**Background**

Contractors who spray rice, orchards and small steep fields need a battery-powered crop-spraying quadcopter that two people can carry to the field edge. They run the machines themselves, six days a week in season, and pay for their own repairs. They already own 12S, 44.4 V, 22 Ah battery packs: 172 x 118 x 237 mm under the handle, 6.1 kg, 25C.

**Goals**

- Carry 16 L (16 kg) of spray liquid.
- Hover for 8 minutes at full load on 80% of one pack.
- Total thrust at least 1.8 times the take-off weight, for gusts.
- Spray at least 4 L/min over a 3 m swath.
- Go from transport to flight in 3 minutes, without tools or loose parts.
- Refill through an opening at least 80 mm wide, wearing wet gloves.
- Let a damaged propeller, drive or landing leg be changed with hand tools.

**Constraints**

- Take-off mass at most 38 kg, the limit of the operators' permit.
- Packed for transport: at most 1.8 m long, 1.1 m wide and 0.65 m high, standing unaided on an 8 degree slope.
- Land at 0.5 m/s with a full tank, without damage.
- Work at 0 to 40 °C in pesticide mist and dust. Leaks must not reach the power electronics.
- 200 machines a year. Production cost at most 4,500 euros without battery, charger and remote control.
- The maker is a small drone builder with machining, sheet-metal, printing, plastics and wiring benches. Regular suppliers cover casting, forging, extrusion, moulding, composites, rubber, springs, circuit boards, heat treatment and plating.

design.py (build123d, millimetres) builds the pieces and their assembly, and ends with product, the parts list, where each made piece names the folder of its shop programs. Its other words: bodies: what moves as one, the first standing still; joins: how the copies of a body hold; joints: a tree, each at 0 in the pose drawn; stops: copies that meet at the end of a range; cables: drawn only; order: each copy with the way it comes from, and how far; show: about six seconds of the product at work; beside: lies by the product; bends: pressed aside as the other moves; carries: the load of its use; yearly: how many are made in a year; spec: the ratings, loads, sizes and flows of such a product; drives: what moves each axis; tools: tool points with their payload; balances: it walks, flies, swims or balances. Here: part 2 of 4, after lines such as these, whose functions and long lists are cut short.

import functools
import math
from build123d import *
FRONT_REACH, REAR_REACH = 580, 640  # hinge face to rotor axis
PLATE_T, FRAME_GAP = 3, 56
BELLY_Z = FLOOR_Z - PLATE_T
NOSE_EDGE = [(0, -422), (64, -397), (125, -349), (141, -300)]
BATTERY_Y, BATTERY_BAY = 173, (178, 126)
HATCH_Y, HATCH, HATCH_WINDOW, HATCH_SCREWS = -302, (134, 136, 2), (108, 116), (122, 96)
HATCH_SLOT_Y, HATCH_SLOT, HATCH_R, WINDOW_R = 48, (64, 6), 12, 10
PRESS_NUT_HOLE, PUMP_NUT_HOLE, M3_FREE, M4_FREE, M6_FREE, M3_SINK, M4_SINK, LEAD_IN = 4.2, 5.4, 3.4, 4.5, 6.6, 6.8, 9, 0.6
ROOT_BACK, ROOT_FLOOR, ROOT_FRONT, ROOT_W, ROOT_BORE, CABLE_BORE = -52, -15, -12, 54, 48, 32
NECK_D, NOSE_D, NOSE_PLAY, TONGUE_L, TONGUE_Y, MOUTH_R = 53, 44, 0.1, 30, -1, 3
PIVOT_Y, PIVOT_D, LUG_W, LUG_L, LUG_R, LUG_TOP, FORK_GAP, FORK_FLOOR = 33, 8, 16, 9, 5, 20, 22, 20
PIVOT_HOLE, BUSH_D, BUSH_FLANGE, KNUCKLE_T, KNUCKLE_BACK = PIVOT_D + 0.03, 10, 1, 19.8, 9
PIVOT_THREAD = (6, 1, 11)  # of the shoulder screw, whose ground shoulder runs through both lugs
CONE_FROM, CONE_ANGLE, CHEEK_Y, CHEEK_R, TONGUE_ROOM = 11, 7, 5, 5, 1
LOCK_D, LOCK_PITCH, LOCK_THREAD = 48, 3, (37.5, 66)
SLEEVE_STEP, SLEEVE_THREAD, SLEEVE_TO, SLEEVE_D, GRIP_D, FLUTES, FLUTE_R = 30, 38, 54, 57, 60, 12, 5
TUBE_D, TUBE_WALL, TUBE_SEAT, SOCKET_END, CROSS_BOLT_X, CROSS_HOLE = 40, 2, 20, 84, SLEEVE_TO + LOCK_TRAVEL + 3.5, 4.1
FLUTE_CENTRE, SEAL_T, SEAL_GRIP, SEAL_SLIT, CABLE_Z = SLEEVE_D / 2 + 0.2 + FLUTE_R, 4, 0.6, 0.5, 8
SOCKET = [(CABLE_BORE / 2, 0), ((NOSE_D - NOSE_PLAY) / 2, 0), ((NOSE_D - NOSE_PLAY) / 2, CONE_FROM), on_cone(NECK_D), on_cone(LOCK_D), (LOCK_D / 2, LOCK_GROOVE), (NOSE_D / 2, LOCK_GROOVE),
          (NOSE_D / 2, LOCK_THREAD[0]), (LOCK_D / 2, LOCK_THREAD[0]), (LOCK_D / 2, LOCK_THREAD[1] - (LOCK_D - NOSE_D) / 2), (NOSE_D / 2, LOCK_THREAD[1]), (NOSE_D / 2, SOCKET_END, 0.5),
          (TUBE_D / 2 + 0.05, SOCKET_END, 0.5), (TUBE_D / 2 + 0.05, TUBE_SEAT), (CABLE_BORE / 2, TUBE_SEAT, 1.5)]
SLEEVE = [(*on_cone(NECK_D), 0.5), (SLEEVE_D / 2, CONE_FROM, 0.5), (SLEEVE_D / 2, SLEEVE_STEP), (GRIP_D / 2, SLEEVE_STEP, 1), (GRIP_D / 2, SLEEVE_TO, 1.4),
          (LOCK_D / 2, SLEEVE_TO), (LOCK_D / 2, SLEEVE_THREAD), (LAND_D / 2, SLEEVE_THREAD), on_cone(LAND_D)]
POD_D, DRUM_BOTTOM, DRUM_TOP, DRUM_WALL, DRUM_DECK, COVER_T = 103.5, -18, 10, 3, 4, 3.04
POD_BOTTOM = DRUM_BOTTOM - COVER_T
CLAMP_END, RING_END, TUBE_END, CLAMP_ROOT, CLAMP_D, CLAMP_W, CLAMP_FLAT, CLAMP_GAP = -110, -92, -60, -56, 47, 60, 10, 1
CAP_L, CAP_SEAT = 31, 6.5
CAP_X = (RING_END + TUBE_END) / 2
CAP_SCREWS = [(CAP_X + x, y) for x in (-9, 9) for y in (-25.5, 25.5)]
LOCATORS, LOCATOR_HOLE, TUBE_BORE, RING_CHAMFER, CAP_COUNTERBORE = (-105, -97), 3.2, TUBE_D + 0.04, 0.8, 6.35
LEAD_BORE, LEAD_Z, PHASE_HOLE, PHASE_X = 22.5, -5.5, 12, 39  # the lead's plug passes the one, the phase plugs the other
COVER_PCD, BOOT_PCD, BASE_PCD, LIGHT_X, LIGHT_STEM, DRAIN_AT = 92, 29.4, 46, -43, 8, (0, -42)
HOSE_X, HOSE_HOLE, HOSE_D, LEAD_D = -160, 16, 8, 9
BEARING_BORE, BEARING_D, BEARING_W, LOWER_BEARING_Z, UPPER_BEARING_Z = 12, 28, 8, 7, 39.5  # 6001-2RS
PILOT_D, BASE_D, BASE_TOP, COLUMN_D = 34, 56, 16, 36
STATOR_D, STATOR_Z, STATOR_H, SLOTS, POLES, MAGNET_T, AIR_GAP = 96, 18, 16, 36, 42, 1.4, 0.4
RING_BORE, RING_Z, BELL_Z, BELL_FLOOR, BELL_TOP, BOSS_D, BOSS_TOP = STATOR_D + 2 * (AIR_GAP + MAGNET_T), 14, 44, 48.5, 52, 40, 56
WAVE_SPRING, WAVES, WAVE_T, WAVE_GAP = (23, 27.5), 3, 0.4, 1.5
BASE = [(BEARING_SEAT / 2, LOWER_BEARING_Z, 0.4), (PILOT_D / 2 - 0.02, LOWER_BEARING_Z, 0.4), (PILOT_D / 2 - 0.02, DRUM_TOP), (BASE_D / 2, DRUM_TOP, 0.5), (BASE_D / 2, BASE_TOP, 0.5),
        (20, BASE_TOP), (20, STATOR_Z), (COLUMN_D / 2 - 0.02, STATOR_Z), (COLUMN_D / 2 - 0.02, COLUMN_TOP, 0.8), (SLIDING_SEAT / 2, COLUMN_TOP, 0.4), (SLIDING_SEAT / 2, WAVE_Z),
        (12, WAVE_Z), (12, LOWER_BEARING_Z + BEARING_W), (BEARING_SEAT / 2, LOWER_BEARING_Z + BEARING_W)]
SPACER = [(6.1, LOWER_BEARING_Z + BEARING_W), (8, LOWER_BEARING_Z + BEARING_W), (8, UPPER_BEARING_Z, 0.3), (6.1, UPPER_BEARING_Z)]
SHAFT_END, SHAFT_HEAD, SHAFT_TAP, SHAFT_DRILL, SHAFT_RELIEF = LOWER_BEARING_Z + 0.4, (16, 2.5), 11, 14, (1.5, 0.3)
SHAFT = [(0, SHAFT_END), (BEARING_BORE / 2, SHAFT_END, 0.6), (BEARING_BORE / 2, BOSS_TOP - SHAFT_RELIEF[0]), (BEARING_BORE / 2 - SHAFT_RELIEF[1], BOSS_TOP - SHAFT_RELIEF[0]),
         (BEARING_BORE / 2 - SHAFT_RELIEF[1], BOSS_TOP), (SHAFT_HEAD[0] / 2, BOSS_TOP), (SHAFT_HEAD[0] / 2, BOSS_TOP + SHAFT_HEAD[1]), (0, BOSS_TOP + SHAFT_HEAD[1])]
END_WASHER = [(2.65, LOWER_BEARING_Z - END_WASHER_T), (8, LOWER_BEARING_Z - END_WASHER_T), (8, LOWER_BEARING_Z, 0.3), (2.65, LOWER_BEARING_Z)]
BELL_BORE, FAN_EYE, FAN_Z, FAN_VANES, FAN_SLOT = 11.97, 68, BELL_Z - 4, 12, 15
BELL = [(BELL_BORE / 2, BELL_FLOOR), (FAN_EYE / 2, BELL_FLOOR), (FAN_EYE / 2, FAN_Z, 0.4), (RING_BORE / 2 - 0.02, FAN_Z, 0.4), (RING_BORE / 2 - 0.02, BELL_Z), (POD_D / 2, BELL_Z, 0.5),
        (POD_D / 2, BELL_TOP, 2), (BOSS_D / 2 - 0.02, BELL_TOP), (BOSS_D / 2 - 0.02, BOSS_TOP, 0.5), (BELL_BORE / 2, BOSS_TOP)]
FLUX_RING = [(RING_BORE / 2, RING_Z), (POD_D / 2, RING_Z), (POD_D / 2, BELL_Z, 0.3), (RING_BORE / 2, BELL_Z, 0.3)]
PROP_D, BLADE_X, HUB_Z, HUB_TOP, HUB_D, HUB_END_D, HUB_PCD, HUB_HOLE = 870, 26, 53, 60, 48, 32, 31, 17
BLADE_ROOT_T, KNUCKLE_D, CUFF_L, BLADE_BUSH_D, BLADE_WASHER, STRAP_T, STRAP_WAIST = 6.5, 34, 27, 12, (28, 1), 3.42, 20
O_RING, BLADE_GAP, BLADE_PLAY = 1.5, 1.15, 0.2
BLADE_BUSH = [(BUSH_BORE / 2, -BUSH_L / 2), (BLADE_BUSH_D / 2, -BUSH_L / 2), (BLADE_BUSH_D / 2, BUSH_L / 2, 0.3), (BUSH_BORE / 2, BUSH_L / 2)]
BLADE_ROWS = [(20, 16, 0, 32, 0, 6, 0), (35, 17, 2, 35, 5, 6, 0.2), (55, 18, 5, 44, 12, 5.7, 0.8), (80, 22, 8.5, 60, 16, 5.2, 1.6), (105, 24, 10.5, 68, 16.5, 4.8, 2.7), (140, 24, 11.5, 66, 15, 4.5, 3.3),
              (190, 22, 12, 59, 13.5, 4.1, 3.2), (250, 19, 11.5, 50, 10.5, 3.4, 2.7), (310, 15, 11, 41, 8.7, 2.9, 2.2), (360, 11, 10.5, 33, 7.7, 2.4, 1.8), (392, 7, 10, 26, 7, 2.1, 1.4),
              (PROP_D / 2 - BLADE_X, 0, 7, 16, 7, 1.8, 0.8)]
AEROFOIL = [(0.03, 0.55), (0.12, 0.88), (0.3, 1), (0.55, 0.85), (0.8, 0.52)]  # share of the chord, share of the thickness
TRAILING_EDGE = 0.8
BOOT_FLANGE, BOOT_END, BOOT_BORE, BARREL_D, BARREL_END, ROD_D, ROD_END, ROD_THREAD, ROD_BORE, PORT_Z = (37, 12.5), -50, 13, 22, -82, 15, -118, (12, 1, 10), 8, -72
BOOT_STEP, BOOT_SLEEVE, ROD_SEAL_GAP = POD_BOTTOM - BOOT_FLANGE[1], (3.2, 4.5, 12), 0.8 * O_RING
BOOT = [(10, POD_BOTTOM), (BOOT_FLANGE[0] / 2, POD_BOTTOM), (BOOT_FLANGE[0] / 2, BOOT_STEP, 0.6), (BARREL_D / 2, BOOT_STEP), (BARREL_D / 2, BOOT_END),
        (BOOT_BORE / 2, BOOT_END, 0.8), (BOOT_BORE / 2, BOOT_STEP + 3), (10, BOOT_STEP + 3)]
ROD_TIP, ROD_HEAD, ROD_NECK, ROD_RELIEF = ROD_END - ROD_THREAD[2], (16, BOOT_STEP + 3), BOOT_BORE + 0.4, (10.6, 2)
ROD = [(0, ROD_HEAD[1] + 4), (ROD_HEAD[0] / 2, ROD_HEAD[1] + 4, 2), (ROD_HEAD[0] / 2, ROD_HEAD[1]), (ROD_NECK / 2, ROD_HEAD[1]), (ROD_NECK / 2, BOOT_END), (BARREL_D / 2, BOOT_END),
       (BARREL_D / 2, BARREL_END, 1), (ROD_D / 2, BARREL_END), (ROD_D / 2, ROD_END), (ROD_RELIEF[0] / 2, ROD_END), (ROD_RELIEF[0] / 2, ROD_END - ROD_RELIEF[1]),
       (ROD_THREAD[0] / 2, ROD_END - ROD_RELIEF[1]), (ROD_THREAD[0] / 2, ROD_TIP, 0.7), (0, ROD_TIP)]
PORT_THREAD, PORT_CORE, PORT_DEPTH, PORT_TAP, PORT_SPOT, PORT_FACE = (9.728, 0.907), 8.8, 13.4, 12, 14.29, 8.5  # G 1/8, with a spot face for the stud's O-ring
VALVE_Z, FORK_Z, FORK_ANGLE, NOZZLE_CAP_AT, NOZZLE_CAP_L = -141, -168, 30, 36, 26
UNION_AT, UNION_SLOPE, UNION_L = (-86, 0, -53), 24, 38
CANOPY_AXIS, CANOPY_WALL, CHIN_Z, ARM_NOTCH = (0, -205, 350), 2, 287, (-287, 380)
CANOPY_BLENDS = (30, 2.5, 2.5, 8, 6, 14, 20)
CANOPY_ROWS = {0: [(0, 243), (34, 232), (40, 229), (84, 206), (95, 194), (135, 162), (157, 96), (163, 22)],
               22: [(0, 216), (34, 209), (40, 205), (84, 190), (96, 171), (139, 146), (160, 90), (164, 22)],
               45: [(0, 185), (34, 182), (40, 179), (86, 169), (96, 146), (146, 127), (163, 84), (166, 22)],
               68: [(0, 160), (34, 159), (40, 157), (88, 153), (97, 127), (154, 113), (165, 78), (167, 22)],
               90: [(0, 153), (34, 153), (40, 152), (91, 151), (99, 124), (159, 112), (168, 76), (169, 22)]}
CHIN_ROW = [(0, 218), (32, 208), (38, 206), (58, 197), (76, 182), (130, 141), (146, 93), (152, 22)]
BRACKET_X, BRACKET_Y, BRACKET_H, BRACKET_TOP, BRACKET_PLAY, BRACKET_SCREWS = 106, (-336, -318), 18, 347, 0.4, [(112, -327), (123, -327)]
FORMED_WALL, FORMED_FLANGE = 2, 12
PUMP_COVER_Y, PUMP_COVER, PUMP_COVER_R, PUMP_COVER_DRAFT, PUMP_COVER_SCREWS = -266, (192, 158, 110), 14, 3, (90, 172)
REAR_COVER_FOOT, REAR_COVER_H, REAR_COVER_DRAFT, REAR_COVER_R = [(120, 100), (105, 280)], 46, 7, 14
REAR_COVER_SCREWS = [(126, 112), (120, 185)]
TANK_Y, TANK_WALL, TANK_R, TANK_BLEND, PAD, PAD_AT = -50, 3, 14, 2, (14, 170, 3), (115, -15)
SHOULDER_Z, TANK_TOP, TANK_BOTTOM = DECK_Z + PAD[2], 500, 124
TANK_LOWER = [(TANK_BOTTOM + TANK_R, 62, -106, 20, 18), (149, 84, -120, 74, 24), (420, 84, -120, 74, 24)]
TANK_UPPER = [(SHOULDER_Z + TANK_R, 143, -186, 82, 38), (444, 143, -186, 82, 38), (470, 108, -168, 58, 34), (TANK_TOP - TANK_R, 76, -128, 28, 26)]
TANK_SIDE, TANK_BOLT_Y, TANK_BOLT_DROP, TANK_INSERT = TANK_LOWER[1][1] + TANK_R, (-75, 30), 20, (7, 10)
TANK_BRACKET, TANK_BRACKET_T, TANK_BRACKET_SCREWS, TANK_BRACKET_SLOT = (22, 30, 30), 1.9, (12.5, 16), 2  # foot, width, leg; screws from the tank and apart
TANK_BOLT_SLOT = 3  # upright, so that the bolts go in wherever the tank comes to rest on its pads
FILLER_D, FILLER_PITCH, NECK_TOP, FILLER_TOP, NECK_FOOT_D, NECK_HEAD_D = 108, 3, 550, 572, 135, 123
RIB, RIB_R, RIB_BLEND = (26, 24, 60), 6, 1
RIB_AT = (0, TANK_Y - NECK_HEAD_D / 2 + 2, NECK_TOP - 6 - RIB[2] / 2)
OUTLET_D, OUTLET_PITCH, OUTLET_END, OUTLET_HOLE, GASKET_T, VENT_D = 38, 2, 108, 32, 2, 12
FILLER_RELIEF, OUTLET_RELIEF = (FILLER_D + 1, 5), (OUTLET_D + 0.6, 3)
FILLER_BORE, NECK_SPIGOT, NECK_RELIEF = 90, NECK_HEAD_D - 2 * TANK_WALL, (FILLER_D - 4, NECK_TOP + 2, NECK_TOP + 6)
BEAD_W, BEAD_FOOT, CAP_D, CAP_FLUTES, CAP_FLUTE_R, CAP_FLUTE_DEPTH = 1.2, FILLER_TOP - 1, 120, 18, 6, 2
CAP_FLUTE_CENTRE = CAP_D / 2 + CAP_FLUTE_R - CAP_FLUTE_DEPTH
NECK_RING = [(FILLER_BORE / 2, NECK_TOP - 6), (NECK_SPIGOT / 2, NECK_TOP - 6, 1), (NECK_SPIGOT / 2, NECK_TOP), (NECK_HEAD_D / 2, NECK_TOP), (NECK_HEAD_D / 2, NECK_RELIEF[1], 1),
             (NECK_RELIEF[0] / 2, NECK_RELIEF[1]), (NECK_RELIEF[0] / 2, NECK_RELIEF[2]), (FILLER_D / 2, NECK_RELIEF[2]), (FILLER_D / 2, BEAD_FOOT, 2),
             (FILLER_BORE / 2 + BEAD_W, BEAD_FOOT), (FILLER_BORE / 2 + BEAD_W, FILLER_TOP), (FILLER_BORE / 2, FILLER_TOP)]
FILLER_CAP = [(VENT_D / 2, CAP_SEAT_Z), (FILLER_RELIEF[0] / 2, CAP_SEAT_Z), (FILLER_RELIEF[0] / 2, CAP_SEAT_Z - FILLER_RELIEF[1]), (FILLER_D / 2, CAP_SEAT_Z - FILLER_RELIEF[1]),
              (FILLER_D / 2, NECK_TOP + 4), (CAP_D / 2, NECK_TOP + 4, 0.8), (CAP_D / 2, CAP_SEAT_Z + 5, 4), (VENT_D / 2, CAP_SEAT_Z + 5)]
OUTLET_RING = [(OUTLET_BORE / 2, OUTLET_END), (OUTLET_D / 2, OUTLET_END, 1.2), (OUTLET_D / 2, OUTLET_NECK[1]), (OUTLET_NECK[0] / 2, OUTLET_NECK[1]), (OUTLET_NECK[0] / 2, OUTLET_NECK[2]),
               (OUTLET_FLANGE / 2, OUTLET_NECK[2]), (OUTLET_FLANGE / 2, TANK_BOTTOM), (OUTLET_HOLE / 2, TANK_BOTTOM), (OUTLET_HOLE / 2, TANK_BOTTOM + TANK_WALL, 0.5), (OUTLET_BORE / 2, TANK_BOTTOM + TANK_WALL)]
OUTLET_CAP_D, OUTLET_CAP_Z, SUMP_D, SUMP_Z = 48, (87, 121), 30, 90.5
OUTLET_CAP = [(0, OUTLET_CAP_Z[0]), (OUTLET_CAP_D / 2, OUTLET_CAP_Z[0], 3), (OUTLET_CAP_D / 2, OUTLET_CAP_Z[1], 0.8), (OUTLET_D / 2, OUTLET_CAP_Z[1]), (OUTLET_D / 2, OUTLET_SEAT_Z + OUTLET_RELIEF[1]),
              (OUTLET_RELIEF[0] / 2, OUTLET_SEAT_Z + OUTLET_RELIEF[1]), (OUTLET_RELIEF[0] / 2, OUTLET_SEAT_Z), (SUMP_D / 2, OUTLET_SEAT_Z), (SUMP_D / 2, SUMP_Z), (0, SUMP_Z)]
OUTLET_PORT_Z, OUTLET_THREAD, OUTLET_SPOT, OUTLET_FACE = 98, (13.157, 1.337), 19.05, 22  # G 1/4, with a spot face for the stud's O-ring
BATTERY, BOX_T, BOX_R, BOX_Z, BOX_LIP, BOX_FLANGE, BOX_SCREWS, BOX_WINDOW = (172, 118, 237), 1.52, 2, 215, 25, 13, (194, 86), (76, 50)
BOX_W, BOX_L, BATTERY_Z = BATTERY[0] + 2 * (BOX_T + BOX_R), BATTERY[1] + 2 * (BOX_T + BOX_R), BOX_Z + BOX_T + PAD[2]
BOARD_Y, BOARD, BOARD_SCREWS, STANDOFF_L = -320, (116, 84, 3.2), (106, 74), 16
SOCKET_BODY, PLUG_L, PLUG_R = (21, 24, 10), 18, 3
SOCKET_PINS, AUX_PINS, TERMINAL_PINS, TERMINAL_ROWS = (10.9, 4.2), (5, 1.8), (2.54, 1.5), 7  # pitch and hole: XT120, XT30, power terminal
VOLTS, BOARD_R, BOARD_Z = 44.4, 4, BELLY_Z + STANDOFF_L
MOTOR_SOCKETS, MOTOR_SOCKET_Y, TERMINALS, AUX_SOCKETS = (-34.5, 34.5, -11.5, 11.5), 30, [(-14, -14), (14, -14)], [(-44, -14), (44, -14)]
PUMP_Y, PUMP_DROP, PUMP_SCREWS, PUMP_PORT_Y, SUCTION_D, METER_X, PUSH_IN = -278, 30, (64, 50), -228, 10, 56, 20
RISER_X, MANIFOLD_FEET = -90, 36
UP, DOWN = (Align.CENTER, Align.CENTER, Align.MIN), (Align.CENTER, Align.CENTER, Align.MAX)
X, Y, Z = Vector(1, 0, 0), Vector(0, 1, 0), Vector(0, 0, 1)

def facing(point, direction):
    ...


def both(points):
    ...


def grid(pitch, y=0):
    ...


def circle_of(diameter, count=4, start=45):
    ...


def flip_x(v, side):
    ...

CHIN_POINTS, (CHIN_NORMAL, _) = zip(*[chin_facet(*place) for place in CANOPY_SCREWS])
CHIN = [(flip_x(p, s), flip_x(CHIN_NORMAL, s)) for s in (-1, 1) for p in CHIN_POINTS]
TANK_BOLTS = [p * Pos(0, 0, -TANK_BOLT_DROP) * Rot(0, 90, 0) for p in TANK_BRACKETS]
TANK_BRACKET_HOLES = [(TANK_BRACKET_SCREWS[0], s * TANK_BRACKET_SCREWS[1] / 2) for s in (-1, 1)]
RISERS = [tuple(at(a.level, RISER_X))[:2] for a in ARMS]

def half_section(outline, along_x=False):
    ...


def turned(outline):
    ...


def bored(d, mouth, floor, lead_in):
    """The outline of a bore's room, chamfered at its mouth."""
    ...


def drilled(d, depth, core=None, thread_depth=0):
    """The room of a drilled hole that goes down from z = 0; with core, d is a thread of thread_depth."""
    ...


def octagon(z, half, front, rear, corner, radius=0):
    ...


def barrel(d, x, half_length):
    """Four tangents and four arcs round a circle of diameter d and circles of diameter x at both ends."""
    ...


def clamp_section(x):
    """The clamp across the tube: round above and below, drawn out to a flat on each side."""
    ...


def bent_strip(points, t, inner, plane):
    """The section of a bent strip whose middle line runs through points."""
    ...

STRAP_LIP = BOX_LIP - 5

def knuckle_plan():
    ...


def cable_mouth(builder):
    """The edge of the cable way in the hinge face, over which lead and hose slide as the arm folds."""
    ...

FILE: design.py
def tongue_room():
    """What is cut from the socket's cone for the root's tongue; the cheek is what stays."""
    with BuildSketch(Plane.YZ) as room:
        with Locations((CHEEK_Y, 0)):
            Rectangle(NECK_D, 2 * NECK_D, align=(Align.MAX, Align.CENTER))
        Circle((NOSE_D - NOSE_PLAY) / 2, mode=Mode.SUBTRACT)
        fillet([v for v in room.vertices() if v.X > 0 and abs(v.Y) < NOSE_D / 2], CHEEK_R)
    return room.sketch


def make_arm_socket():
    with BuildPart() as socket:
        revolve(half_section(SOCKET, along_x=True), Axis.X)
        fillet(cable_mouth(socket), MOUTH_R)
        extrude(tongue_room(), TONGUE_L + TONGUE_ROOM, dir=X, mode=Mode.SUBTRACT)
        with BuildSketch(Plane.YZ) as web:
            Circle((NOSE_D - NOSE_PLAY) / 2)
            Rectangle(PIVOT_Y - LUG_W / 2, KNUCKLE_T, align=(Align.MIN, Align.CENTER))
            fillet([v for v in web.vertices() if 0 < v.X < NOSE_D / 2], 3.3)
            Circle(CABLE_BORE / 2 + MOUTH_R + 1, mode=Mode.SUBTRACT)
        extrude(amount=KNUCKLE_BACK)
        extrude(knuckle_plan(), KNUCKLE_T / 2, both=True)
        with Locations((0, PIVOT_Y)):
            Cylinder(BUSH_D / 2, NOSE_D, mode=Mode.SUBTRACT)
        with Locations((CROSS_BOLT_X, 0)):
            Cylinder(CROSS_HOLE / 2, LOCK_D, rotation=(90, 0, 0), mode=Mode.SUBTRACT)
    return socket.part


def make_lock_sleeve():
    with BuildPart() as sleeve:
        revolve(half_section(SLEEVE, along_x=True), Axis.X)
        with BuildSketch(Plane.YZ.offset(SLEEVE_STEP)):
            with PolarLocations(FLUTE_CENTRE, FLUTES):
                Circle(FLUTE_R)
        extrude(amount=SLEEVE_TO - SLEEVE_STEP, mode=Mode.SUBTRACT)
    return sleeve.part


def arm_tube(reach):
    with BuildPart() as tube:
        with BuildSketch(Plane.YZ.offset(TUBE_SEAT)):
            Circle(TUBE_D / 2)
            Circle(TUBE_D / 2 - TUBE_WALL, mode=Mode.SUBTRACT)
        extrude(amount=reach + TUBE_END - TUBE_SEAT)
        with Locations((CROSS_BOLT_X, 0)):
            Cylinder(CROSS_HOLE / 2, LOCK_D, rotation=(90, 0, 0), mode=Mode.SUBTRACT)
        with Locations((reach + HOSE_X, 0)):
            Cylinder(HOSE_HOLE / 2, TUBE_D, align=DOWN, mode=Mode.SUBTRACT)
        with Locations(*[(reach + x, 0) for x in LOCATORS]):
            Cylinder(LOCATOR_HOLE / 2, LOCK_D, rotation=(90, 0, 0), mode=Mode.SUBTRACT)
    return tube.part


def make_front_tube():
    return arm_tube(FRONT_REACH)


def make_rear_tube():
    return arm_tube(REAR_REACH)


# ================================================================ Motor pod

M3_TAP, M3_DRILL = 7.5, 10


def drum_plan():
    with BuildSketch(Plane.XY.offset(DRUM_BOTTOM)) as plan:
        Circle(POD_D / 2)
        Rectangle(-CLAMP_ROOT, CLAMP_W, align=(Align.MAX, Align.CENTER))
        fillet([v for v in plan.vertices() if CLAMP_ROOT + 1 < v.X < 0], 20)
    return plan.sketch


def drum_room():
    """The controller's room, with a boss for each cover screw."""
    with BuildSketch(Plane.XY.offset(DRUM_BOTTOM)) as room:
        Circle(POD_D / 2 - DRUM_WALL)
        with Locations(*circle_of(COVER_PCD)):
            Circle(4.5, mode=Mode.SUBTRACT)
        fillet([v for v in room.vertices() if abs(math.hypot(v.X, v.Y) - POD_D / 2 + DRUM_WALL) < 0.01 and abs(v.Y) > 1], 5)
    return room.sketch


def make_motor_mount():
    """A drum for the speed controller, with the saddle and ring that take the tube."""
    with BuildPart() as mount:
        extrude(drum_plan(), DRUM_TOP - DRUM_BOTTOM)
        extrude(clamp_section(RING_END), CLAMP_ROOT - RING_END)
        with Locations((CAP_X, 0, CLAMP_GAP / 2)):
            Box(TUBE_END - RING_END, 2 * CLAMP_W, CLAMP_D, align=UP, mode=Mode.SUBTRACT)
        revolve(half_section([(0, CLAMP_END), (CLAMP_D / 2, CLAMP_END, RING_CHAMFER), (CLAMP_D / 2, RING_END), (0, RING_END)], along_x=True), Axis.X)
        revolve(half_section(bored(TUBE_BORE, CLAMP_END, TUBE_END, LEAD_IN), along_x=True), Axis.X, mode=Mode.SUBTRACT)
        extrude(drum_room(), DRUM_TOP - DRUM_DECK - DRUM_BOTTOM, mode=Mode.SUBTRACT)
        with Locations(Pos(TUBE_END, 0, LEAD_Z) * Rot(0, 90, 0)):
            Cylinder(LEAD_BORE / 2, 18, align=UP, mode=Mode.SUBTRACT)
        with BuildSketch(Plane.XY.offset(DRUM_TOP)):
            Circle(PILOT_D / 2)
            with Locations(*circle_of(BASE_PCD)):
                Circle(M4_FREE / 2)
            with Locations((PHASE_X, 0)):
                Circle(PHASE_HOLE / 2)
        extrude(amount=-DRUM_DECK, mode=Mode.SUBTRACT)
        with Locations(*[Pos(x, y, CLAMP_GAP / 2) for x, y in CAP_SCREWS], *[Pos(x, y, DRUM_BOTTOM) * Rot(180, 0, 0) for x, y in circle_of(COVER_PCD)]):
            add(drilled(3, M3_DRILL, 2.5, M3_TAP), mode=Mode.SUBTRACT)
        with Locations(*[(x, 0) for x in LOCATORS]):
            Cylinder(1.5, CLAMP_W, rotation=(90, 0, 0), mode=Mode.SUBTRACT)
    return mount.part


def make_clamp_cap():
    with BuildPart() as cap:
        extrude(clamp_section(CAP_X), CAP_L / 2, both=True)
        split(bisect_by=Plane.XY.offset(1.5 * CLAMP_GAP))
        with Locations((CAP_X, 0)):
            Cylinder(TUBE_D / 2, 2 * CAP_L, rotation=(0, 90, 0), mode=Mode.SUBTRACT)
        with Locations(*[(x, y, CAP_SEAT) for x, y in CAP_SCREWS]):
            Cylinder(M3_FREE / 2, CLAMP_D, mode=Mode.SUBTRACT)
            Cylinder(CAP_COUNTERBORE / 2, CLAMP_D, align=UP, mode=Mode.SUBTRACT)
    return cap.part


def make_controller_cover():
    with BuildPart() as cover:
        with BuildSketch():
            Circle(POD_D / 2)
            for d, places in ((M3_FREE, circle_of(COVER_PCD) + [DRAIN_AT]), (3, circle_of(BOOT_PCD, 2, 90)), (LIGHT_STEM + 0.2, [(LIGHT_X, 0)])):
                with Locations(*places):
                    Circle(d / 2, mode=Mode.SUBTRACT)
        extrude(amount=COVER_T)
    return cover.part


def make_motor_base():
    with BuildPart() as base:
        revolve(half_section(BASE), Axis.Z)
        with Locations(*[(x, y, DRUM_TOP) for x, y in circle_of(BASE_PCD)]):
            Cylinder(2, BASE_TOP - DRUM_TOP, align=UP, mode=Mode.SUBTRACT)
    return base.part


def make_bearing_spacer():
    return turned(SPACER)


def make_motor_shaft():
    with BuildPart() as shaft:
        revolve(half_section(SHAFT), Axis.Z)
        with Locations(Pos(0, 0, SHAFT_END) * Rot(180, 0, 0)):
            add(drilled(5, SHAFT_DRILL, 4.2, SHAFT_TAP), mode=Mode.SUBTRACT)
    return shaft.part


def make_end_washer():
    return turned(END_WASHER)


def make_bell():
    with BuildPart() as bell:
        revolve(half_section(BELL), Axis.Z)
        with BuildSketch(Plane.XY.offset(FAN_Z)):
            with PolarLocations(POD_D / 2, FAN_VANES):
                Rectangle(POD_D - FAN_EYE + 4, FAN_SLOT)
        extrude(amount=BELL_FLOOR - FAN_Z, mode=Mode.SUBTRACT)
        with Locations(*[(x, y, BOSS_TOP) for x, y in circle_of(HUB_PCD)]):
            Cylinder(1.5, BOSS_TOP - BELL_FLOOR, align=DOWN, mode=Mode.SUBTRACT)
    return bell.part


def make_flux_ring():
    return turned(FLUX_RING)


# ================================================================ Propeller

def make_hub():
    with BuildPart() as hub:
        extrude(Pos(0, 0, HUB_Z) * barrel(HUB_D, HUB_END_D, BLADE_X), HUB_TOP - HUB_Z)
        revolve(half_section(bored(BOSS_D, HUB_Z, BOSS_TOP, LEAD_IN)), Axis.Z, mode=Mode.SUBTRACT)
        Hole(HUB_HOLE / 2, HUB_TOP)
        with Locations(*[(x, y, HUB_TOP) for x, y in circle_of(HUB_PCD)]):
            CounterSinkHole(M3_FREE / 2, M3_SINK / 2, HUB_TOP - BOSS_TOP, 90)
        with Locations((-BLADE_X, 0, HUB_TOP), (BLADE_X, 0, HUB_TOP)):
            Hole(3, HUB_TOP - HUB_Z)
    return hub.part


def make_hub_strap():
    with BuildPart() as strap:
        with BuildSketch() as outline:
            Rectangle(2 * BLADE_X, STRAP_WAIST)
            with Locations((-BLADE_X, 0), (BLADE_X, 0)):
                Circle(HUB_END_D / 2)
            fillet([v for v in outline.vertices() if abs(abs(v.Y) - STRAP_WAIST / 2) < 0.01], 12)
            with Locations((-BLADE_X, 0), (BLADE_X, 0)):
                Circle(3.1, mode=Mode.SUBTRACT)
        extrude(amount=STRAP_T)
    return strap.part


def blade_point(row, share, lift=0.0):
    """(y, z) at a share of the chord, lift above the camber line."""
    _, y, z, chord, pitch, _, camber = row
    return tuple(Vector(y, z) + Vector(-share * chord, 4 * camber * share * (1 - share) + lift).rotate(Axis.Z, pitch))[:2]


def aerofoil(row):
    upper, lower = ([blade_point(row, share, s * row[5] * part / 2) for share, part in AEROFOIL] + [blade_point(row, 1, s * TRAILING_EDGE / 2)] for s in (1, -1))
    with BuildSketch(Plane.YZ.offset(row[0])) as sketch:
        with BuildLine():
            Spline(*upper[::-1], blade_point(row, 0), *lower)
            Line(lower[-1], upper[-1])
        make_face()
    return sketch.sketch


def root_plan():
    with BuildSketch() as plan:
        Circle(KNUCKLE_D / 2)
        Rectangle(CUFF_L, KNUCKLE_D, align=(Align.MIN, Align.CENTER))
        fillet(plan.vertices().group_by(Axis.X)[-1], 2)
    return plan.sketch


@functools.cache
def make_ccw_blade():
    with BuildPart() as blade:
        loft([aerofoil(row) for row in BLADE_ROWS])
        for s in (-1, 1):
            extrude(root_plan(), BLADE_ROOT_T / 2, dir=(0, 0, s), taper=2)
        Hole((BLADE_BUSH_D + BLADE_PLAY) / 2, BLADE_ROOT_T)
    return blade.part


def make_cw_blade():
    with BuildPart() as blade:
        add(mirror(make_ccw_blade(), Plane.XZ, mode=Mode.PRIVATE))
    return blade.part


def make_blade_bush():
    return turned(BLADE_BUSH)


def ring(bore, outside, height):
    with BuildPart() as part:
        with BuildSketch():
            Circle(outside / 2)
            Circle(bore / 2, mode=Mode.SUBTRACT)
        extrude(amount=height)
    return part.part


def make_blade_washer():
    return ring(BLADE_BUSH_D + 2.4 * O_RING, *BLADE_WASHER)


# ================================================================ Spray system

def make_flex_mount():
    with BuildPart() as boot:
        revolve(half_section(BOOT), Axis.Z)
        with Locations(*[(x, y, POD_BOTTOM) for x, y in circle_of(BOOT_PCD, 2, 90)]):
            Cylinder(BOOT_SLEEVE[1] / 2, BOOT_FLANGE[1], align=DOWN, mode=Mode.SUBTRACT)
    return boot.part


ROD_DRILL = PORT_Z + 6 - ROD_TIP


def make_drop_rod():
    with BuildPart() as rod:
        revolve(half_section(ROD), Axis.Z)
        with Locations(Pos(0, 0, ROD_TIP) * Rot(180, 0, 0)):
            add(drilled(ROD_BORE, ROD_DRILL), mode=Mode.SUBTRACT)
        with Locations(Pos(-BARREL_D / 2, 0, PORT_Z) * Rot(0, -90, 0)):
            add(drilled(PORT_THREAD[0], PORT_DEPTH, PORT_CORE, PORT_TAP), mode=Mode.SUBTRACT)
            Cylinder(PORT_SPOT / 2, BARREL_D / 2 - PORT_FACE, align=DOWN, mode=Mode.SUBTRACT)
    return rod.part


def tank_neck(wall, past):
    """Half section of the filler neck, wall inside the skin and past beyond its mouth."""
    with BuildSketch(Plane.XZ) as sketch:
        outline = [(NECK_FOOT_D / 2, TANK_TOP - 20), (NECK_HEAD_D / 2, NECK_TOP - 2), (NECK_HEAD_D / 2, NECK_TOP + past)]
        points = inset([Vector(p) for p in outline], -wall)
        Polygon((0, points[0].Y), *points, (0, points[-1].Y), align=None)
    return sketch.sketch


@functools.cache
def tank_body(wall, past):
    with BuildPart() as tank:
        for rows in (TANK_LOWER, TANK_UPPER):
            core = loft([octagon(*row) for row in rows], ruled=True, mode=Mode.PRIVATE)
            add(core.solid().offset_3d(None, TANK_R - wall, kind=Kind.ARC))
        fillet(tank.edges(Select.NEW), TANK_BLEND + wall)
        with Locations((0, TANK_Y)):
            add(revolve(tank_neck(wall, past), Axis.Z, mode=Mode.PRIVATE))
        fillet(tank.edges(Select.NEW), TANK_BLEND + wall)
        with BuildPart():
            with Locations(RIB_AT):
                Box(*(size - 2 * wall for size in RIB))
            fillet(edges(), RIB_R - wall)
        fillet(tank.edges(Select.NEW), RIB_BLEND + wall)
        with BuildPart(mode=Mode.PRIVATE) as pocket:
            Cylinder(TANK_INSERT[0] / 2 + wall, 2 * (TANK_INSERT[1] + wall))
            if wall:
                fillet(pocket.edges().filter_by(GeomType.CIRCLE), wall)
        with Locations(*TANK_BOLTS):
            add(pocket.part, mode=Mode.SUBTRACT)
    return tank.part


def make_tank():
    with BuildPart() as tank:
        add(tank_body(0, 0))
        add(tank_body(TANK_WALL, 1), mode=Mode.SUBTRACT)
        with Locations((0, TANK_Y, TANK_BOTTOM)):
            Cylinder(OUTLET_HOLE / 2, 4 * TANK_WALL, mode=Mode.SUBTRACT)
    return tank.part


def make_neck_ring():
    return turned(NECK_RING)


def make_outlet_ring():
    return turned(OUTLET_RING)


def make_filler_cap():
    with BuildPart() as cap:
        revolve(half_section(FILLER_CAP), Axis.Z)
        with BuildSketch(Plane.XY.offset(NECK_TOP)):
            with PolarLocations(CAP_FLUTE_CENTRE, CAP_FLUTES):
                Circle(CAP_FLUTE_R)
        extrude(amount=CAP_D, mode=Mode.SUBTRACT)
    return cap.part


def make_filler_gasket():
    return ring(FILLER_BORE - 4, FILLER_RELIEF[0] + 0.3, GASKET_T)


def make_tank_bracket():
    """Its leg lies on the tank at x = 0, its foot under the lower plate; the slots take up the moulding's scatter."""
    (foot, width, leg), t = TANK_BRACKET, TANK_BRACKET_T
    with BuildPart() as bracket:
        extrude(bent_strip([(t / 2, -leg), (t / 2, -t / 2), (foot, -t / 2)], t, BOX_R, Plane.XZ), width / 2, both=True)
        with BuildSketch():
            with Locations(*TANK_BRACKET_HOLES):
                SlotCenterToCenter(TANK_BRACKET_SLOT, M4_FREE)
        extrude(amount=-t, mode=Mode.SUBTRACT)
        with BuildSketch(Plane.YZ):
            with Locations((0, -TANK_BOLT_DROP)):
                SlotCenterToCenter(TANK_BOLT_SLOT, M6_FREE, rotation=90)
        extrude(amount=t, mode=Mode.SUBTRACT)
    return bracket.part


def make_outlet_cap():
    with BuildPart() as cap:
        revolve(half_section(OUTLET_CAP), Axis.Z)
        with Locations(Pos(0, 0, OUTLET_PORT_Z) * Rot(-90, 0, 0)):
            Cylinder(OUTLET_THREAD[0] / 2, OUTLET_D, align=UP, mode=Mode.SUBTRACT)
            with Locations((0, 0, OUTLET_FACE)):
                Cylinder(OUTLET_SPOT / 2, OUTLET_D, align=UP, mode=Mode.SUBTRACT)
    return cap.part


def make_tank_pad():
    with BuildPart() as pad:
        with BuildSketch():
            RectangleRounded(*PAD[:2], 4)
        extrude(amount=PAD[2])
    return pad.part


# ================================================================ Covers

def inset(points, wall):
    """An open run of points, moved wall to its right."""
    moved = []
    for k, p in enumerate(points):
        normals = [Vector(b.Y - a.Y, a.X - b.X).normalized() for a, b in zip(points[max(k - 1, 0):k + 1], points[max(k - 1, 0) + 1:k + 2])]
        moved.append(p + (normals[0] + normals[-1]) * (wall / (1 + normals[0].dot(normals[-1]))))
    return moved


def hood(row, wall, angle, z=CANOPY_AXIS[2]):
    """One section of the canopy: ridge, shoulders and sides, with blended corners."""
    points = inset([Vector(-x, r) for x, r in row[:0:-1]] + [Vector(p) for p in row], wall)
    points[0], points[-1] = (p - Y * wall for p in (points[0], points[-1]))
    with BuildSketch(Plane((*CANOPY_AXIS[:2], z), x_dir=-X, z_dir=Z.rotate(Axis.X, -angle))) as sketch:
        with BuildLine():
            here = points[0]
            for a, b, c, blend in zip(points, points[1:], points[2:], CANOPY_BLENDS[:0:-1] + CANOPY_BLENDS):
                start, end = (b + (p - b).normalized() * min(blend, 0.45 * (p - b).length) for p in (a, c))
                Line(here, start)
                Bezier(start, b, end)
                here = end
            Polyline(here, points[-1], points[0])
        make_face()
    return sketch.sketch


@functools.cache
def canopy_body(wall):
    with BuildPart() as body:
        loft([hood(row, wall, angle) for angle, row in CANOPY_ROWS.items()])
        loft([hood(CANOPY_ROWS[0], wall, 0), hood(CHIN_ROW, wall, 0, CHIN_Z)], ruled=True)
    return body.part

def make_canopy():
    with BuildPart() as canopy:
        add(canopy_body(0))
        add(canopy_body(CANOPY_WALL), mode=Mode.SUBTRACT)
        with Locations((0, *ARM_NOTCH)):
            Box(400, 200, 200, align=(Align.CENTER, Align.MIN, Align.MAX), mode=Mode.SUBTRACT)
        with Locations(*[facing(*screw_seat) for screw_seat in CHIN]):
            Cylinder(M3_FREE / 2, 4 * CANOPY_WALL, mode=Mode.SUBTRACT)
    return canopy.part


BRACKET_SEATS = [p - CHIN_NORMAL * CANOPY_WALL for p in CHIN_POINTS]


def make_right_canopy_bracket():
    """A foot under the lower plate and an upright past its edge, with an insert in each."""
    (x0, y0), (x1, y1) = NOSE_EDGE[-2:]
    edge = [(x0 + (x1 - x0) * (y - y0) / (y1 - y0) + BRACKET_PLAY, y) for y in BRACKET_Y]
    with BuildPart() as bracket:
        with Locations((BRACKET_X, BRACKET_Y[0], BELLY_Z)):
            Box(50, BRACKET_Y[1] - BRACKET_Y[0], BRACKET_H, align=(Align.MIN, Align.MIN, Align.MAX))
        with BuildSketch(Plane.XY.offset(BELLY_Z)):
            Polygon(*edge[::-1], *[(BRACKET_X + 50, y) for y in BRACKET_Y], align=None)
        extrude(amount=BRACKET_TOP - BELLY_Z)
        split(bisect_by=Plane(BRACKET_SEATS[0], z_dir=-CHIN_NORMAL))
        with Locations(*[facing(seat, CHIN_NORMAL) for seat in BRACKET_SEATS]):
            Cylinder(2, 16, mode=Mode.SUBTRACT)
        with Locations(*[(x, y, BELLY_Z) for x, y in BRACKET_SCREWS]):
            Cylinder(1.15, 8, align=DOWN, mode=Mode.SUBTRACT)
    return bracket.part


def make_left_canopy_bracket():
    with BuildPart() as bracket:
        add(mirror(make_right_canopy_bracket(), Plane.YZ, mode=Mode.PRIVATE))
    return bracket.part


def pump_cover_body(wall):
    with BuildPart() as body:
        with BuildSketch():
            RectangleRounded(PUMP_COVER[0] - 2 * wall, PUMP_COVER[1] - 2 * wall, PUMP_COVER_R + 8 - wall)
        extrude(amount=PUMP_COVER[2] - wall, dir=-Z, taper=PUMP_COVER_DRAFT)
        fillet(body.edges().group_by(Axis.Z)[0], PUMP_COVER_R - wall)
    return body.part


# Notches for the suction hose, in the side, and the pressure hose, in the back: the cover comes off with both in place
HOSE_NOTCH, HOSE_NOTCH_DEPTH, HOSE_NOTCHES = 16, PUMP_DROP + 8, [(PUMP_COVER[0] / 2, PUMP_PORT_Y - PUMP_COVER_Y, 0), (0, PUMP_COVER[1] / 2, 90)]
# Two rows of holes in the floor let cooling air through and leaks out
VENT_HOLE, VENT_X, VENT_Y = 10, range(-48, 49, 24), (-48, 48)
PUMP_VENTS = [(x, y, -PUMP_COVER[2]) for y in VENT_Y for x in VENT_X]


def make_pump_cover():
    with BuildPart() as cover:
        add(pump_cover_body(0))
        Box(PUMP_COVER[0] + 2, PUMP_COVER[1] + 2 * FORMED_FLANGE, FORMED_WALL, align=DOWN)
        add(pump_cover_body(FORMED_WALL), mode=Mode.SUBTRACT)
        with Locations(*grid(PUMP_COVER_SCREWS)):
            Cylinder(M3_FREE / 2, FORMED_WALL, align=DOWN, mode=Mode.SUBTRACT)
        with Locations(*[Pos(x, y) * Rot(0, 0, turn) for x, y, turn in HOSE_NOTCHES]):
            Box(3 * FORMED_FLANGE, HOSE_NOTCH, HOSE_NOTCH_DEPTH, align=DOWN, mode=Mode.SUBTRACT)
        with Locations(*PUMP_VENTS):
            Cylinder(VENT_HOLE / 2, FORMED_WALL, align=UP, mode=Mode.SUBTRACT)
    return cover.part


def rear_cover_plan(grow):
    """The cover's foot, carried on past its open front."""
    (x0, y0), (x1, y1) = REAR_COVER_FOOT
    right = inset([Vector(x0 + (x0 - x1) / 4, y0 - (y1 - y0) / 4), Vector(x1, y1), Vector(0, y1)], grow)[:2]
    with BuildSketch() as sketch:
        Polygon(*right, *[flip_x(p, -1) for p in right[::-1]], align=None)
        fillet(sketch.vertices(), REAR_COVER_R + 6 + grow)
    return sketch.sketch


def rear_cover_body(wall):
    with BuildPart() as body:
        extrude(rear_cover_plan(-wall), REAR_COVER_H - wall, taper=REAR_COVER_DRAFT)
        fillet(body.edges().group_by(Axis.Z)[-1], 8 - wall)
    return body.part


def rear_cover_window():
    with BuildSketch() as sketch:
        with Locations((0, BATTERY_Y + BATTERY_BAY[1] / 2)):
            RectangleRounded(BATTERY_BAY[0], 2 * BATTERY_BAY[1], 4, align=(Align.CENTER, Align.MAX))
    return sketch.sketch


def make_rear_cover():
    with BuildPart() as cover:
        add(rear_cover_body(0))
        extrude(rear_cover_plan(FORMED_FLANGE), FORMED_WALL)
        add(rear_cover_body(FORMED_WALL), mode=Mode.SUBTRACT)
        split(bisect_by=Plane((0, REAR_COVER_FOOT[0][1], 0), z_dir=Y))
        extrude(rear_cover_window(), REAR_COVER_H, mode=Mode.SUBTRACT)
        with Locations(*both(REAR_COVER_SCREWS)):
            Cylinder(M3_FREE / 2, FORMED_WALL, align=UP, mode=Mode.SUBTRACT)
    return cover.part


def make_distribution_board():
    with BuildPart() as board:
        with BuildSketch():
            RectangleRounded(*BOARD[:2], BOARD_R)
            with Locations(*grid(BOARD_SCREWS)):
                Circle(1.6, mode=Mode.SUBTRACT)
            sockets = [(x, MOTOR_SOCKET_Y - SOCKET_BODY[1] / 2) for x in MOTOR_SOCKETS]
            for places, (pitch, d), pins in ((sockets, SOCKET_PINS, (2, 1)), (AUX_SOCKETS, AUX_PINS, (2, 1)), (TERMINALS, TERMINAL_PINS, (TERMINAL_ROWS,) * 2)):
                with Locations(*places):
                    with GridLocations(pitch, pitch, *pins):
                        Circle(d / 2, mode=Mode.SUBTRACT)
        extrude(amount=BOARD[2])
    return board.part


# ================================================================ Standard parts

@functools.cache
def screw(kind, d, length):
    head_d, head_h, key = {"cap": {3: (5.5, 3, 2.5), 4: (7, 4, 3), 6: (10, 6, 5)}, "button": {3: (5.7, 1.65, 2), 4: (7.6, 2.2, 2.5), 5: (9.5, 2.75, 3), 6: (10.5, 3.3, 4), 8: (14, 4.4, 5)},
                           "sunk": {3: (6.72, 0, 2), 4: (8.96, 0, 2.5)}, "tapping": {2.9: (5.5, 2.4, 2)}}[kind][d]
    r, tip = head_d / 2, (d / 2, -length, 0.12 * d)
    with BuildPart() as part:
        if kind == "button":
            with BuildSketch(Plane.XZ):
                with BuildLine():
                    Polyline((0.45 * r, head_h), (0, head_h), (0, -length), (0.38 * d, -length), (d / 2, 0.12 * d - length), (d / 2, 0), (r, 0), (r, 0.15 * head_h))
                    RadiusArc((0.45 * r, head_h), (r, 0.15 * head_h), 1.3 * r)
                make_face()
            revolve(axis=Axis.Z)
        else:
            top = [(d / 2, d / 2 - r), (r, 0)] if kind == "sunk" else [(d / 2, 0), (r, 0), (r, head_h, 0.1 * head_h if kind == "cap" else 0.9)]
            revolve(half_section([(0, -length), *([(0.3, -length), (d / 2, 2.3 - length)] if kind == "tapping" else [tip]), *top, (0, head_h)]), Axis.Z)
        with BuildSketch(Plane.XY.offset(head_h)):
            RegularPolygon(key / 2, 6, major_radius=False)
        extrude(amount=-0.55 * (head_h or 2), mode=Mode.SUBTRACT)
    return part.part


@functools.cache
def locknut(d):
    flats, hexagon, height = {4: (7, 3.2, 5), 6: (10, 5.2, 7)}[d]
    with BuildPart() as nut:
        with BuildSketch():
            RegularPolygon(flats / 2, 6, major_radius=False, rotation=30)
        extrude(amount=hexagon)
        with Locations((0, 0, hexagon)):
            Cone(0.47 * flats, 0.4 * flats, height - hexagon, align=UP)
        Cylinder(d / 2, height, align=UP, mode=Mode.SUBTRACT)
    return nut.part


def press_nut(d):
    shank, body, height = {3: (PRESS_NUT_HOLE, 6.3, 1.5), 4: (PUMP_NUT_HOLE, 7.9, 2)}[d]
    return turned([(d / 2, -0.9), (shank / 2, -0.9), (shank / 2, 0), (body / 2, 0), (body / 2, height), (d / 2, height)])


def o_ring(bore, cord=O_RING):
    with BuildPart() as seal:
        Torus((bore + cord) / 2, cord / 2)
    return seal.part


def shoulder_screw():
    """ISO 7379."""
    (d, _, length), shoulder = PIVOT_THREAD, -2 * LUG_TOP
    with BuildPart() as part:
        revolve(half_section([(0, shoulder - length), (d / 2, shoulder - length, 0.6), (d / 2, shoulder), (PIVOT_D / 2, shoulder), (PIVOT_D / 2, 0), (6.5, 0), (6.5, 5.5, 0.5), (0, 5.5)]), Axis.Z)
        with BuildSketch(Plane.XY.offset(5.5)):
            RegularPolygon(2, 6, major_radius=False)
        extrude(amount=-3.3, mode=Mode.SUBTRACT)
    return part.part


def wave_spring():
    rise, (bore, outside) = WAVE_GAP + 0.2 - WAVE_T, WAVE_SPRING
    with BuildPart() as wave:
        for phase in range(0, 361, 30):
            with BuildSketch(Plane.XZ.rotated((0, 0, phase / WAVES))):
                with Locations(((bore + outside) / 4, (WAVE_GAP + rise * math.sin(math.radians(phase))) / 2)):
                    Rectangle((outside - bore) / 2, WAVE_T)
        loft()
    with BuildPart() as spring:
        with PolarLocations(0, WAVES):
            add(wave.part)
    return spring.part


def pivot_bush():
    bore, seat = PIVOT_D + 0.06, BUSH_D + 0.03
    return turned([(bore / 2, -6.5), (seat / 2, -6.5), (seat / 2, 0), (7.5, 0), (7.5, BUSH_FLANGE), (bore / 2, BUSH_FLANGE)])


def bearing_ring(bore, outside):
    return turned([(bore / 2, 0, 0.3), (outside / 2, 0, 0.3), (outside / 2, BEARING_W, 0.3), (bore / 2, BEARING_W, 0.3)])


def grommet(bore, hole):
    r = hole / 2
    return turned([(bore / 2, -1.5), (r, -1.5), (r + 0.7, 0), (r, 0), (r, PLATE_T), (r + 1.5, PLATE_T), (r + 1.5, PLATE_T + 1.5), (bore / 2, PLATE_T + 1.5)])


def slot_grommet():
    with BuildPart() as liner:
        for z, height, lip in ((-1, 1, 0.7), (0, HATCH[2], 0), (HATCH[2], 1.2, 1.5)):
            with BuildSketch(Plane.XY.offset(z)):
                SlotOverall(*(size + 2 * lip for size in HATCH_SLOT))
                SlotOverall(*(size - 2 for size in HATCH_SLOT), mode=Mode.SUBTRACT)
            extrude(amount=height)
    return liner.part


# ================================================================ Bought units

def stator_core():
    with BuildPart() as core:
        with BuildSketch(Plane.XY.offset(STATOR_Z)):
            Circle(STATOR_D / 2)
            Circle(STATOR_D / 2 - 1.5, mode=Mode.SUBTRACT)
            with PolarLocations(STATOR_D / 2, SLOTS, 180 / SLOTS):
                Rectangle(6, 1.6, mode=Mode.SUBTRACT)
            Circle(32)
            Circle(28, mode=Mode.SUBTRACT)
            with PolarLocations(39, SLOTS):
                Rectangle(16, 3.2)
            with PolarLocations(24, 6):
                Rectangle(10, 5)
            Circle(21)
            Circle(COLUMN_D / 2, mode=Mode.SUBTRACT)
        extrude(amount=STATOR_H)
    return core.part


def stator_winding():
    with BuildPart() as coil:
        with BuildSketch(Plane.YZ.offset(33)):
            with Locations((0, STATOR_Z + STATOR_H / 2)):
                RectangleRounded(5.6, STATOR_H + 6, 2.5)
                Rectangle(3.2, STATOR_H, mode=Mode.SUBTRACT)
        extrude(amount=13)
    with BuildPart() as winding:
        with PolarLocations(0, SLOTS):
            add(coil.part)
        with Locations((0, 0, STATOR_Z - 4)):
            add(ring(74, 82, 1.6))
    return winding.part


def magnet_ring():
    with BuildPart() as magnets:
        with BuildSketch(Plane.XY.offset(STATOR_Z - 1)):
            Circle(RING_BORE / 2 - 0.02)
            Circle(STATOR_D / 2 + AIR_GAP, mode=Mode.SUBTRACT)
            with PolarLocations(STATOR_D / 2 + AIR_GAP, POLES):
                Rectangle(2 * MAGNET_T - 1, 1.2, mode=Mode.SUBTRACT)
        extrude(amount=STATOR_H + 2)
    return magnets.part


CONTROLLER, CONTROLLER_TOP = (68, 50, 4), -1
PHASE_BLOCK, PHASE_BLOCK_AT, PHASE_PIN, PHASE_PLUG = (12, 18, 21), (-12, 32), (5.5, 9), (7, 12)
PHASE_SOCKETS = [Pos(PHASE_BLOCK_AT[0] + PHASE_BLOCK[0] / 2, PHASE_BLOCK_AT[1] + y, z) * Rot(0, 90, 0) for y, z in ((-4, -8.5), (4, -8.5), (0, -1.5))]


def speed_controller():
    """Heat plate and board, twelve transistors, two capacitors, the supply's terminal and three sockets for the phases."""
    with BuildPart() as esc:
        with Locations((0, 0, DRUM_BOTTOM)):
            Box(*CONTROLLER, align=UP)
            with Locations((-CONTROLLER[0] / 2 + 3, 0)):
                Box(10, 16, CONTROLLER_TOP - DRUM_BOTTOM, align=UP)
            with Locations(PHASE_BLOCK_AT):
                Box(*PHASE_BLOCK, align=UP)
            with Locations(*circle_of(BOOT_PCD, 2, 90)):
                Cylinder(2.5, 1.5, align=UP, mode=Mode.SUBTRACT)
        with Locations((12, 0, DRUM_BOTTOM + CONTROLLER[2])):
            with GridLocations(11, 11.5, 3, 4):
                Box(9, 9.5, 2.3, align=UP)
            with Locations((-28, -16, 5.5), (-28, 16, 5.5)):
                Cylinder(6.25, 25, rotation=(0, 90, 0))
        with Locations(*PHASE_SOCKETS):
            Cylinder(PHASE_PIN[0] / 2, PHASE_PIN[1], align=DOWN, mode=Mode.SUBTRACT)
    return esc.part


def phase_plug():
    (pin, depth), (d, length) = PHASE_PIN, PHASE_PLUG
    return turned([(0, -depth), (pin / 2 + 0.02, -depth, 0.8), (pin / 2 + 0.02, 0), (d / 2, 0), (d / 2, length, 1), (0, length)])


def dome_light(stem):
    with BuildPart() as light:
        Cylinder(9.5, 14, align=UP)
        fillet(light.edges().group_by(Axis.Z)[-1], 7)
        Cylinder(stem / 2, 3, align=DOWN)
    return light.part


def push_fit_stud(thread, length, hose):
    """A straight stud, its thread toward -z."""
    with BuildPart() as stud:
        revolve(half_section([(hose / 2 - 1, -length), (thread / 2, -length, 0.5), (thread / 2, 0), (hose / 2 + 3, 0), (hose / 2 + 3, 14), (hose / 2 + 1.5, 14), (hose / 2 + 1.5, 16), (hose / 2 + 3, 16),
                              (hose / 2 + 3, 18), (hose / 2, 18), (hose / 2, 4), (hose / 2 - 1, 4)]), Axis.Z)
    return stud.part


def hose_union():
    half = [(HOSE_D / 2 - 1, 3), (HOSE_D / 2, 3), (HOSE_D / 2, UNION_L / 2 - 3), (7, UNION_L / 2 - 3), (7, 4), (5.5, 2)]
    return turned(half + [(r, -z) for r, z in half[::-1]])


def nozzle_body():
    """Stem, anti-drip valve and fork, with the passages between them."""
    with BuildPart() as body:
        with Locations((0, 0, ROD_END)):
            Cylinder(9, ROD_END - FORK_Z, align=DOWN)
        with Locations((0, 0, FORK_Z)):
            Sphere(15.5)
        with Locations(Pos(0, 0, VALVE_Z) * Rot(0, 90, 0)):
            add(turned([(0, -4), (11, -4), (11, 14), (17.5, 14, 2), (17.5, 29, 2), (9.5, 29), (9.5, 42, 1.5), (0, 42)]))
        with Locations(Pos(0, 0, ROD_END - 4) * Rot(90, 0, 0)):
            add(turned([(0, 0), (2.5, 0), (2.5, 12), (3.5, 12), (3.5, 16), (0, 16)]))
        forks = [Pos(0, 0, FORK_Z) * Rot(180 + s * FORK_ANGLE, 0, 0) for s in (-1, 1)]
        with Locations(*forks):
            Cylinder(9.5, NOZZLE_CAP_AT + 14, align=UP)
        with Locations(*forks):
            Cylinder(3, NOZZLE_CAP_AT + 14, align=UP, mode=Mode.SUBTRACT)
        with Locations((0, 0, ROD_END)):
            Cylinder(ROD_THREAD[0] / 2, ROD_THREAD[2] + ROD_SEAL_GAP, align=DOWN, mode=Mode.SUBTRACT)
            Cylinder(3.5, ROD_END - FORK_Z + 3, align=DOWN, mode=Mode.SUBTRACT)
    return body.part


def nozzle_cap():
    with BuildPart() as cap:
        Box(34, 5, 15, align=UP)
        revolve(half_section([(0, 0), (14.5, 0, 1), (14.5, 15), (11.5, 18), (10.5, NOZZLE_CAP_L, 1), (0, NOZZLE_CAP_L)]), Axis.Z)
        with PolarLocations(14.5, 6):
            Box(2.4, 2.5, 14, align=UP)
        Cylinder(9.5, 14, align=UP, mode=Mode.SUBTRACT)
        Cylinder(6, NOZZLE_CAP_L, align=UP, mode=Mode.SUBTRACT)
    return cap.part


def nozzle_tip():
    with BuildPart() as tip:
        revolve(half_section([(3, 14), (6, 14), (6, NOZZLE_CAP_L + 7, 2), (0.6, NOZZLE_CAP_L + 7), (0.6, NOZZLE_CAP_L + 3), (3, NOZZLE_CAP_L + 1)]), Axis.Z)
        with Locations((0, 0, NOZZLE_CAP_L + 7)):
            Box(14, 1.6, 4, mode=Mode.SUBTRACT)
    return tip.part


def strainer():
    with BuildPart() as part:
        add(ring(SUMP_D, OUTLET_D, GASKET_T))
        revolve(half_section([(SUMP_D / 2, 0), (SUMP_D / 2, GASKET_T), (13, GASKET_T), (11, 30), (0, 30), (0, 29), (10, 29), (12, 0)]), Axis.Z)
        with Locations((0, 0, 16)):
            with PolarLocations(12, 8):
                Box(8, 4, 20, mode=Mode.SUBTRACT)
    return part.part


def breather():
    return turned([(1.5, -6), (VENT_D / 2, -6), (VENT_D / 2, 0), (11, 0), (11, 4, 2), (1.5, 4)])


PUMP_FOOT, PUMP_ROTOR_Y, PUMP_INLET_X, PUMP_OUTLET_L = (76, 64, 6), -28, 30, 28


def push_in(hose, length):
    """The room in a push-fit port whose mouth is at z = length."""
    return turned([(0, 0), (hose / 2 - 1, 0), (hose / 2 - 1, length - 2 * hose), (hose / 2, length - 2 * hose), (hose / 2, length), (0, length)])


def pump():
    """Foot, motor case, eccentric housing and valve head; the inlet stem points to +x and the push-fit outlet to the rear. z = 0 is the foot's face."""
    port = PUMP_PORT_Y - PUMP_Y
    with BuildPart() as unit:
        Box(*PUMP_FOOT, align=DOWN)
        with Locations(Pos(0, PUMP_ROTOR_Y, -PUMP_DROP) * Rot(-90, 0, 0)):
            add(turned([(0, -26), (8, -26), (8, 0), (26, 0), (26, 42), (21, 46), (21, 58), (0, 58)]))
        with Locations((0, port - 3, -PUMP_DROP)):
            Box(50, 38, 46)
        with Locations((0, port, -PUMP_DROP)):
            Cylinder(9, PUMP_OUTLET_L, rotation=(-90, 0, 0), align=UP)
            Cylinder(6, PUMP_INLET_X + PUSH_IN, rotation=(0, 90, 0), align=UP)
            Cylinder(4, PUMP_INLET_X + PUSH_IN, rotation=(0, 90, 0), align=UP, mode=Mode.SUBTRACT)
            add(push_in(SUCTION_D, PUMP_OUTLET_L), rotation=(-90, 0, 0), mode=Mode.SUBTRACT)
        with Locations(*grid(PUMP_SCREWS)):
            Cylinder(M4_FREE / 2, PUMP_FOOT[2], align=DOWN, mode=Mode.SUBTRACT)
    return unit.part


def pump_rotor():
    with BuildPart() as bell:
        revolve(half_section([(8.05, 0.5), (23, 0.5), (23, 29, 3), (0, 29), (0, 26.1), (8.05, 26.1)]), Axis.Z)
        with Locations((0, 0, 29)):
            with PolarLocations(15, 5):
                Cylinder(3.5, 6, align=DOWN, mode=Mode.SUBTRACT)
    return bell.part


METER_L = 2 * (METER_X - PUMP_INLET_X)


def flow_meter():
    with BuildPart() as meter:
        Box(24, 30, PUMP_DROP + 14, align=DOWN)
        with Locations(Pos(-METER_L / 2, 0, -PUMP_DROP) * Rot(0, 90, 0)):
            Cylinder(9, METER_L, align=UP)
            add(turned([(0, 0), (6, 0), (6, PUSH_IN), (4, PUSH_IN), (4, METER_L - PUSH_IN), (SUCTION_D / 2, METER_L - PUSH_IN), (SUCTION_D / 2, METER_L), (0, METER_L)]), mode=Mode.SUBTRACT)
    return meter.part


MANIFOLD_END, MANIFOLD_PORT_L, MANIFOLD_INLET_L, MANIFOLD_TAP = 62, 21, 26, 9
PRESSURE_PIPE = (8, SUCTION_D, 60)  # bore, outside and length, from the pump to the manifold


def manifold():
    """On two feet under the lower plate: the inlet in front, a port up to each front arm and one at each end for the rear arms. z = 0 is the feet's face."""
    ports = [(Pos(x, 0, -PUMP_DROP), HOSE_D, MANIFOLD_PORT_L) for x, _ in RISERS[:2]]
    ports += [(Pos(0, 0, -PUMP_DROP) * turn, hose, length) for turn, hose, length in ((Rot(0, -90, 0), HOSE_D, MANIFOLD_END), (Rot(0, 90, 0), HOSE_D, MANIFOLD_END), (Rot(90, 0, 0), SUCTION_D, MANIFOLD_INLET_L))]
    with BuildPart() as block:
        with Locations((0, 0, -PUMP_DROP)):
            Box(2 * RISERS[1][0] + 18, 18, 18)
        with Locations(*both([(MANIFOLD_FEET / 2, 0)])):
            Cylinder(4.5, PUMP_DROP, align=DOWN)
            Cylinder(1.5, MANIFOLD_TAP, align=DOWN, mode=Mode.SUBTRACT)
        for place, hose, length in ports:
            with Locations(place):
                Cylinder(hose / 2 + 3, length, align=UP)
        for place, hose, length in ports:
            with Locations(place):
                add(push_in(hose, length), mode=Mode.SUBTRACT)
    return block.part


PLUG_X, PLUG_Z, PLUG_BODY, PLUG_NOSE, PLUG_POLES = 50, 442, (46, 34, 24), (38, 14, 16), 20


def battery():
    with BuildPart() as pack:
        Box(*BATTERY, align=UP)
        fillet(pack.edges().filter_by(Axis.Z), 8)
        with BuildSketch(Plane.XZ):
            with Locations((0, BATTERY[2])):
                RectangleRounded(110, 50, 12)
                RectangleRounded(90, 34, 6, mode=Mode.SUBTRACT)
        extrude(amount=10, both=True)
        with Locations((PLUG_X, BATTERY[1] / 2, PLUG_Z - BATTERY_Z)):
            Box(*PLUG_NOSE, align=(Align.CENTER, Align.MAX, Align.CENTER), mode=Mode.SUBTRACT)
    return pack.part


def battery_plug():
    with BuildPart() as plug:
        Box(*PLUG_BODY, align=(Align.CENTER, Align.MIN, Align.CENTER))
        fillet(plug.edges().filter_by(Axis.Y), 4)
        Box(PLUG_NOSE[0] + 0.04, PLUG_NOSE[1], PLUG_NOSE[2] + 0.04, align=(Align.CENTER, Align.MAX, Align.CENTER))
    return plug.part


def battery_strap():
    side, foot, top = BATTERY[1] / 2, BOX_L / 2, BATTERY_Z - BOX_Z + BATTERY[2]
    with BuildPart() as strap:
        with BuildSketch(Plane.YZ):
            for grow, mode in ((0.8, Mode.ADD), (0, Mode.SUBTRACT)):
                right = [(foot + grow, -grow), (foot + grow, STRAP_LIP), (side + grow, top + grow)]
                Polygon(*right, *[(-y, z) for y, z in right[::-1]], align=None, mode=mode)
        extrude(amount=12.5, both=True)
    return strap.part


def motor_socket():
    with BuildPart() as socket:
        Box(*SOCKET_BODY, align=UP)
        with Locations((0, SOCKET_BODY[1] / 2, SOCKET_BODY[2] / 2)):
            add(plug_nose(), mode=Mode.SUBTRACT)
    return socket.part


def plug_nose(grip=0):
    """Keyed by two cut corners."""
    with BuildPart() as nose:
        with BuildSketch(Plane.XZ):
            Polygon((-9, -4), (6.5, -4), (9, -1.5), (9, 1.5), (6.5, 4), (-9, 4), align=None)
            if grip:
                offset(amount=grip, kind=Kind.INTERSECTION)
        extrude(amount=10)
    return nose.part


def motor_plug():
    with BuildPart() as plug:
        Box(SOCKET_BODY[0], PLUG_L, SOCKET_BODY[2], align=(Align.CENTER, Align.MIN, Align.CENTER))
        fillet(plug.edges().filter_by(Axis.Y), PLUG_R)
        add(plug_nose(0.02))
    return plug.part
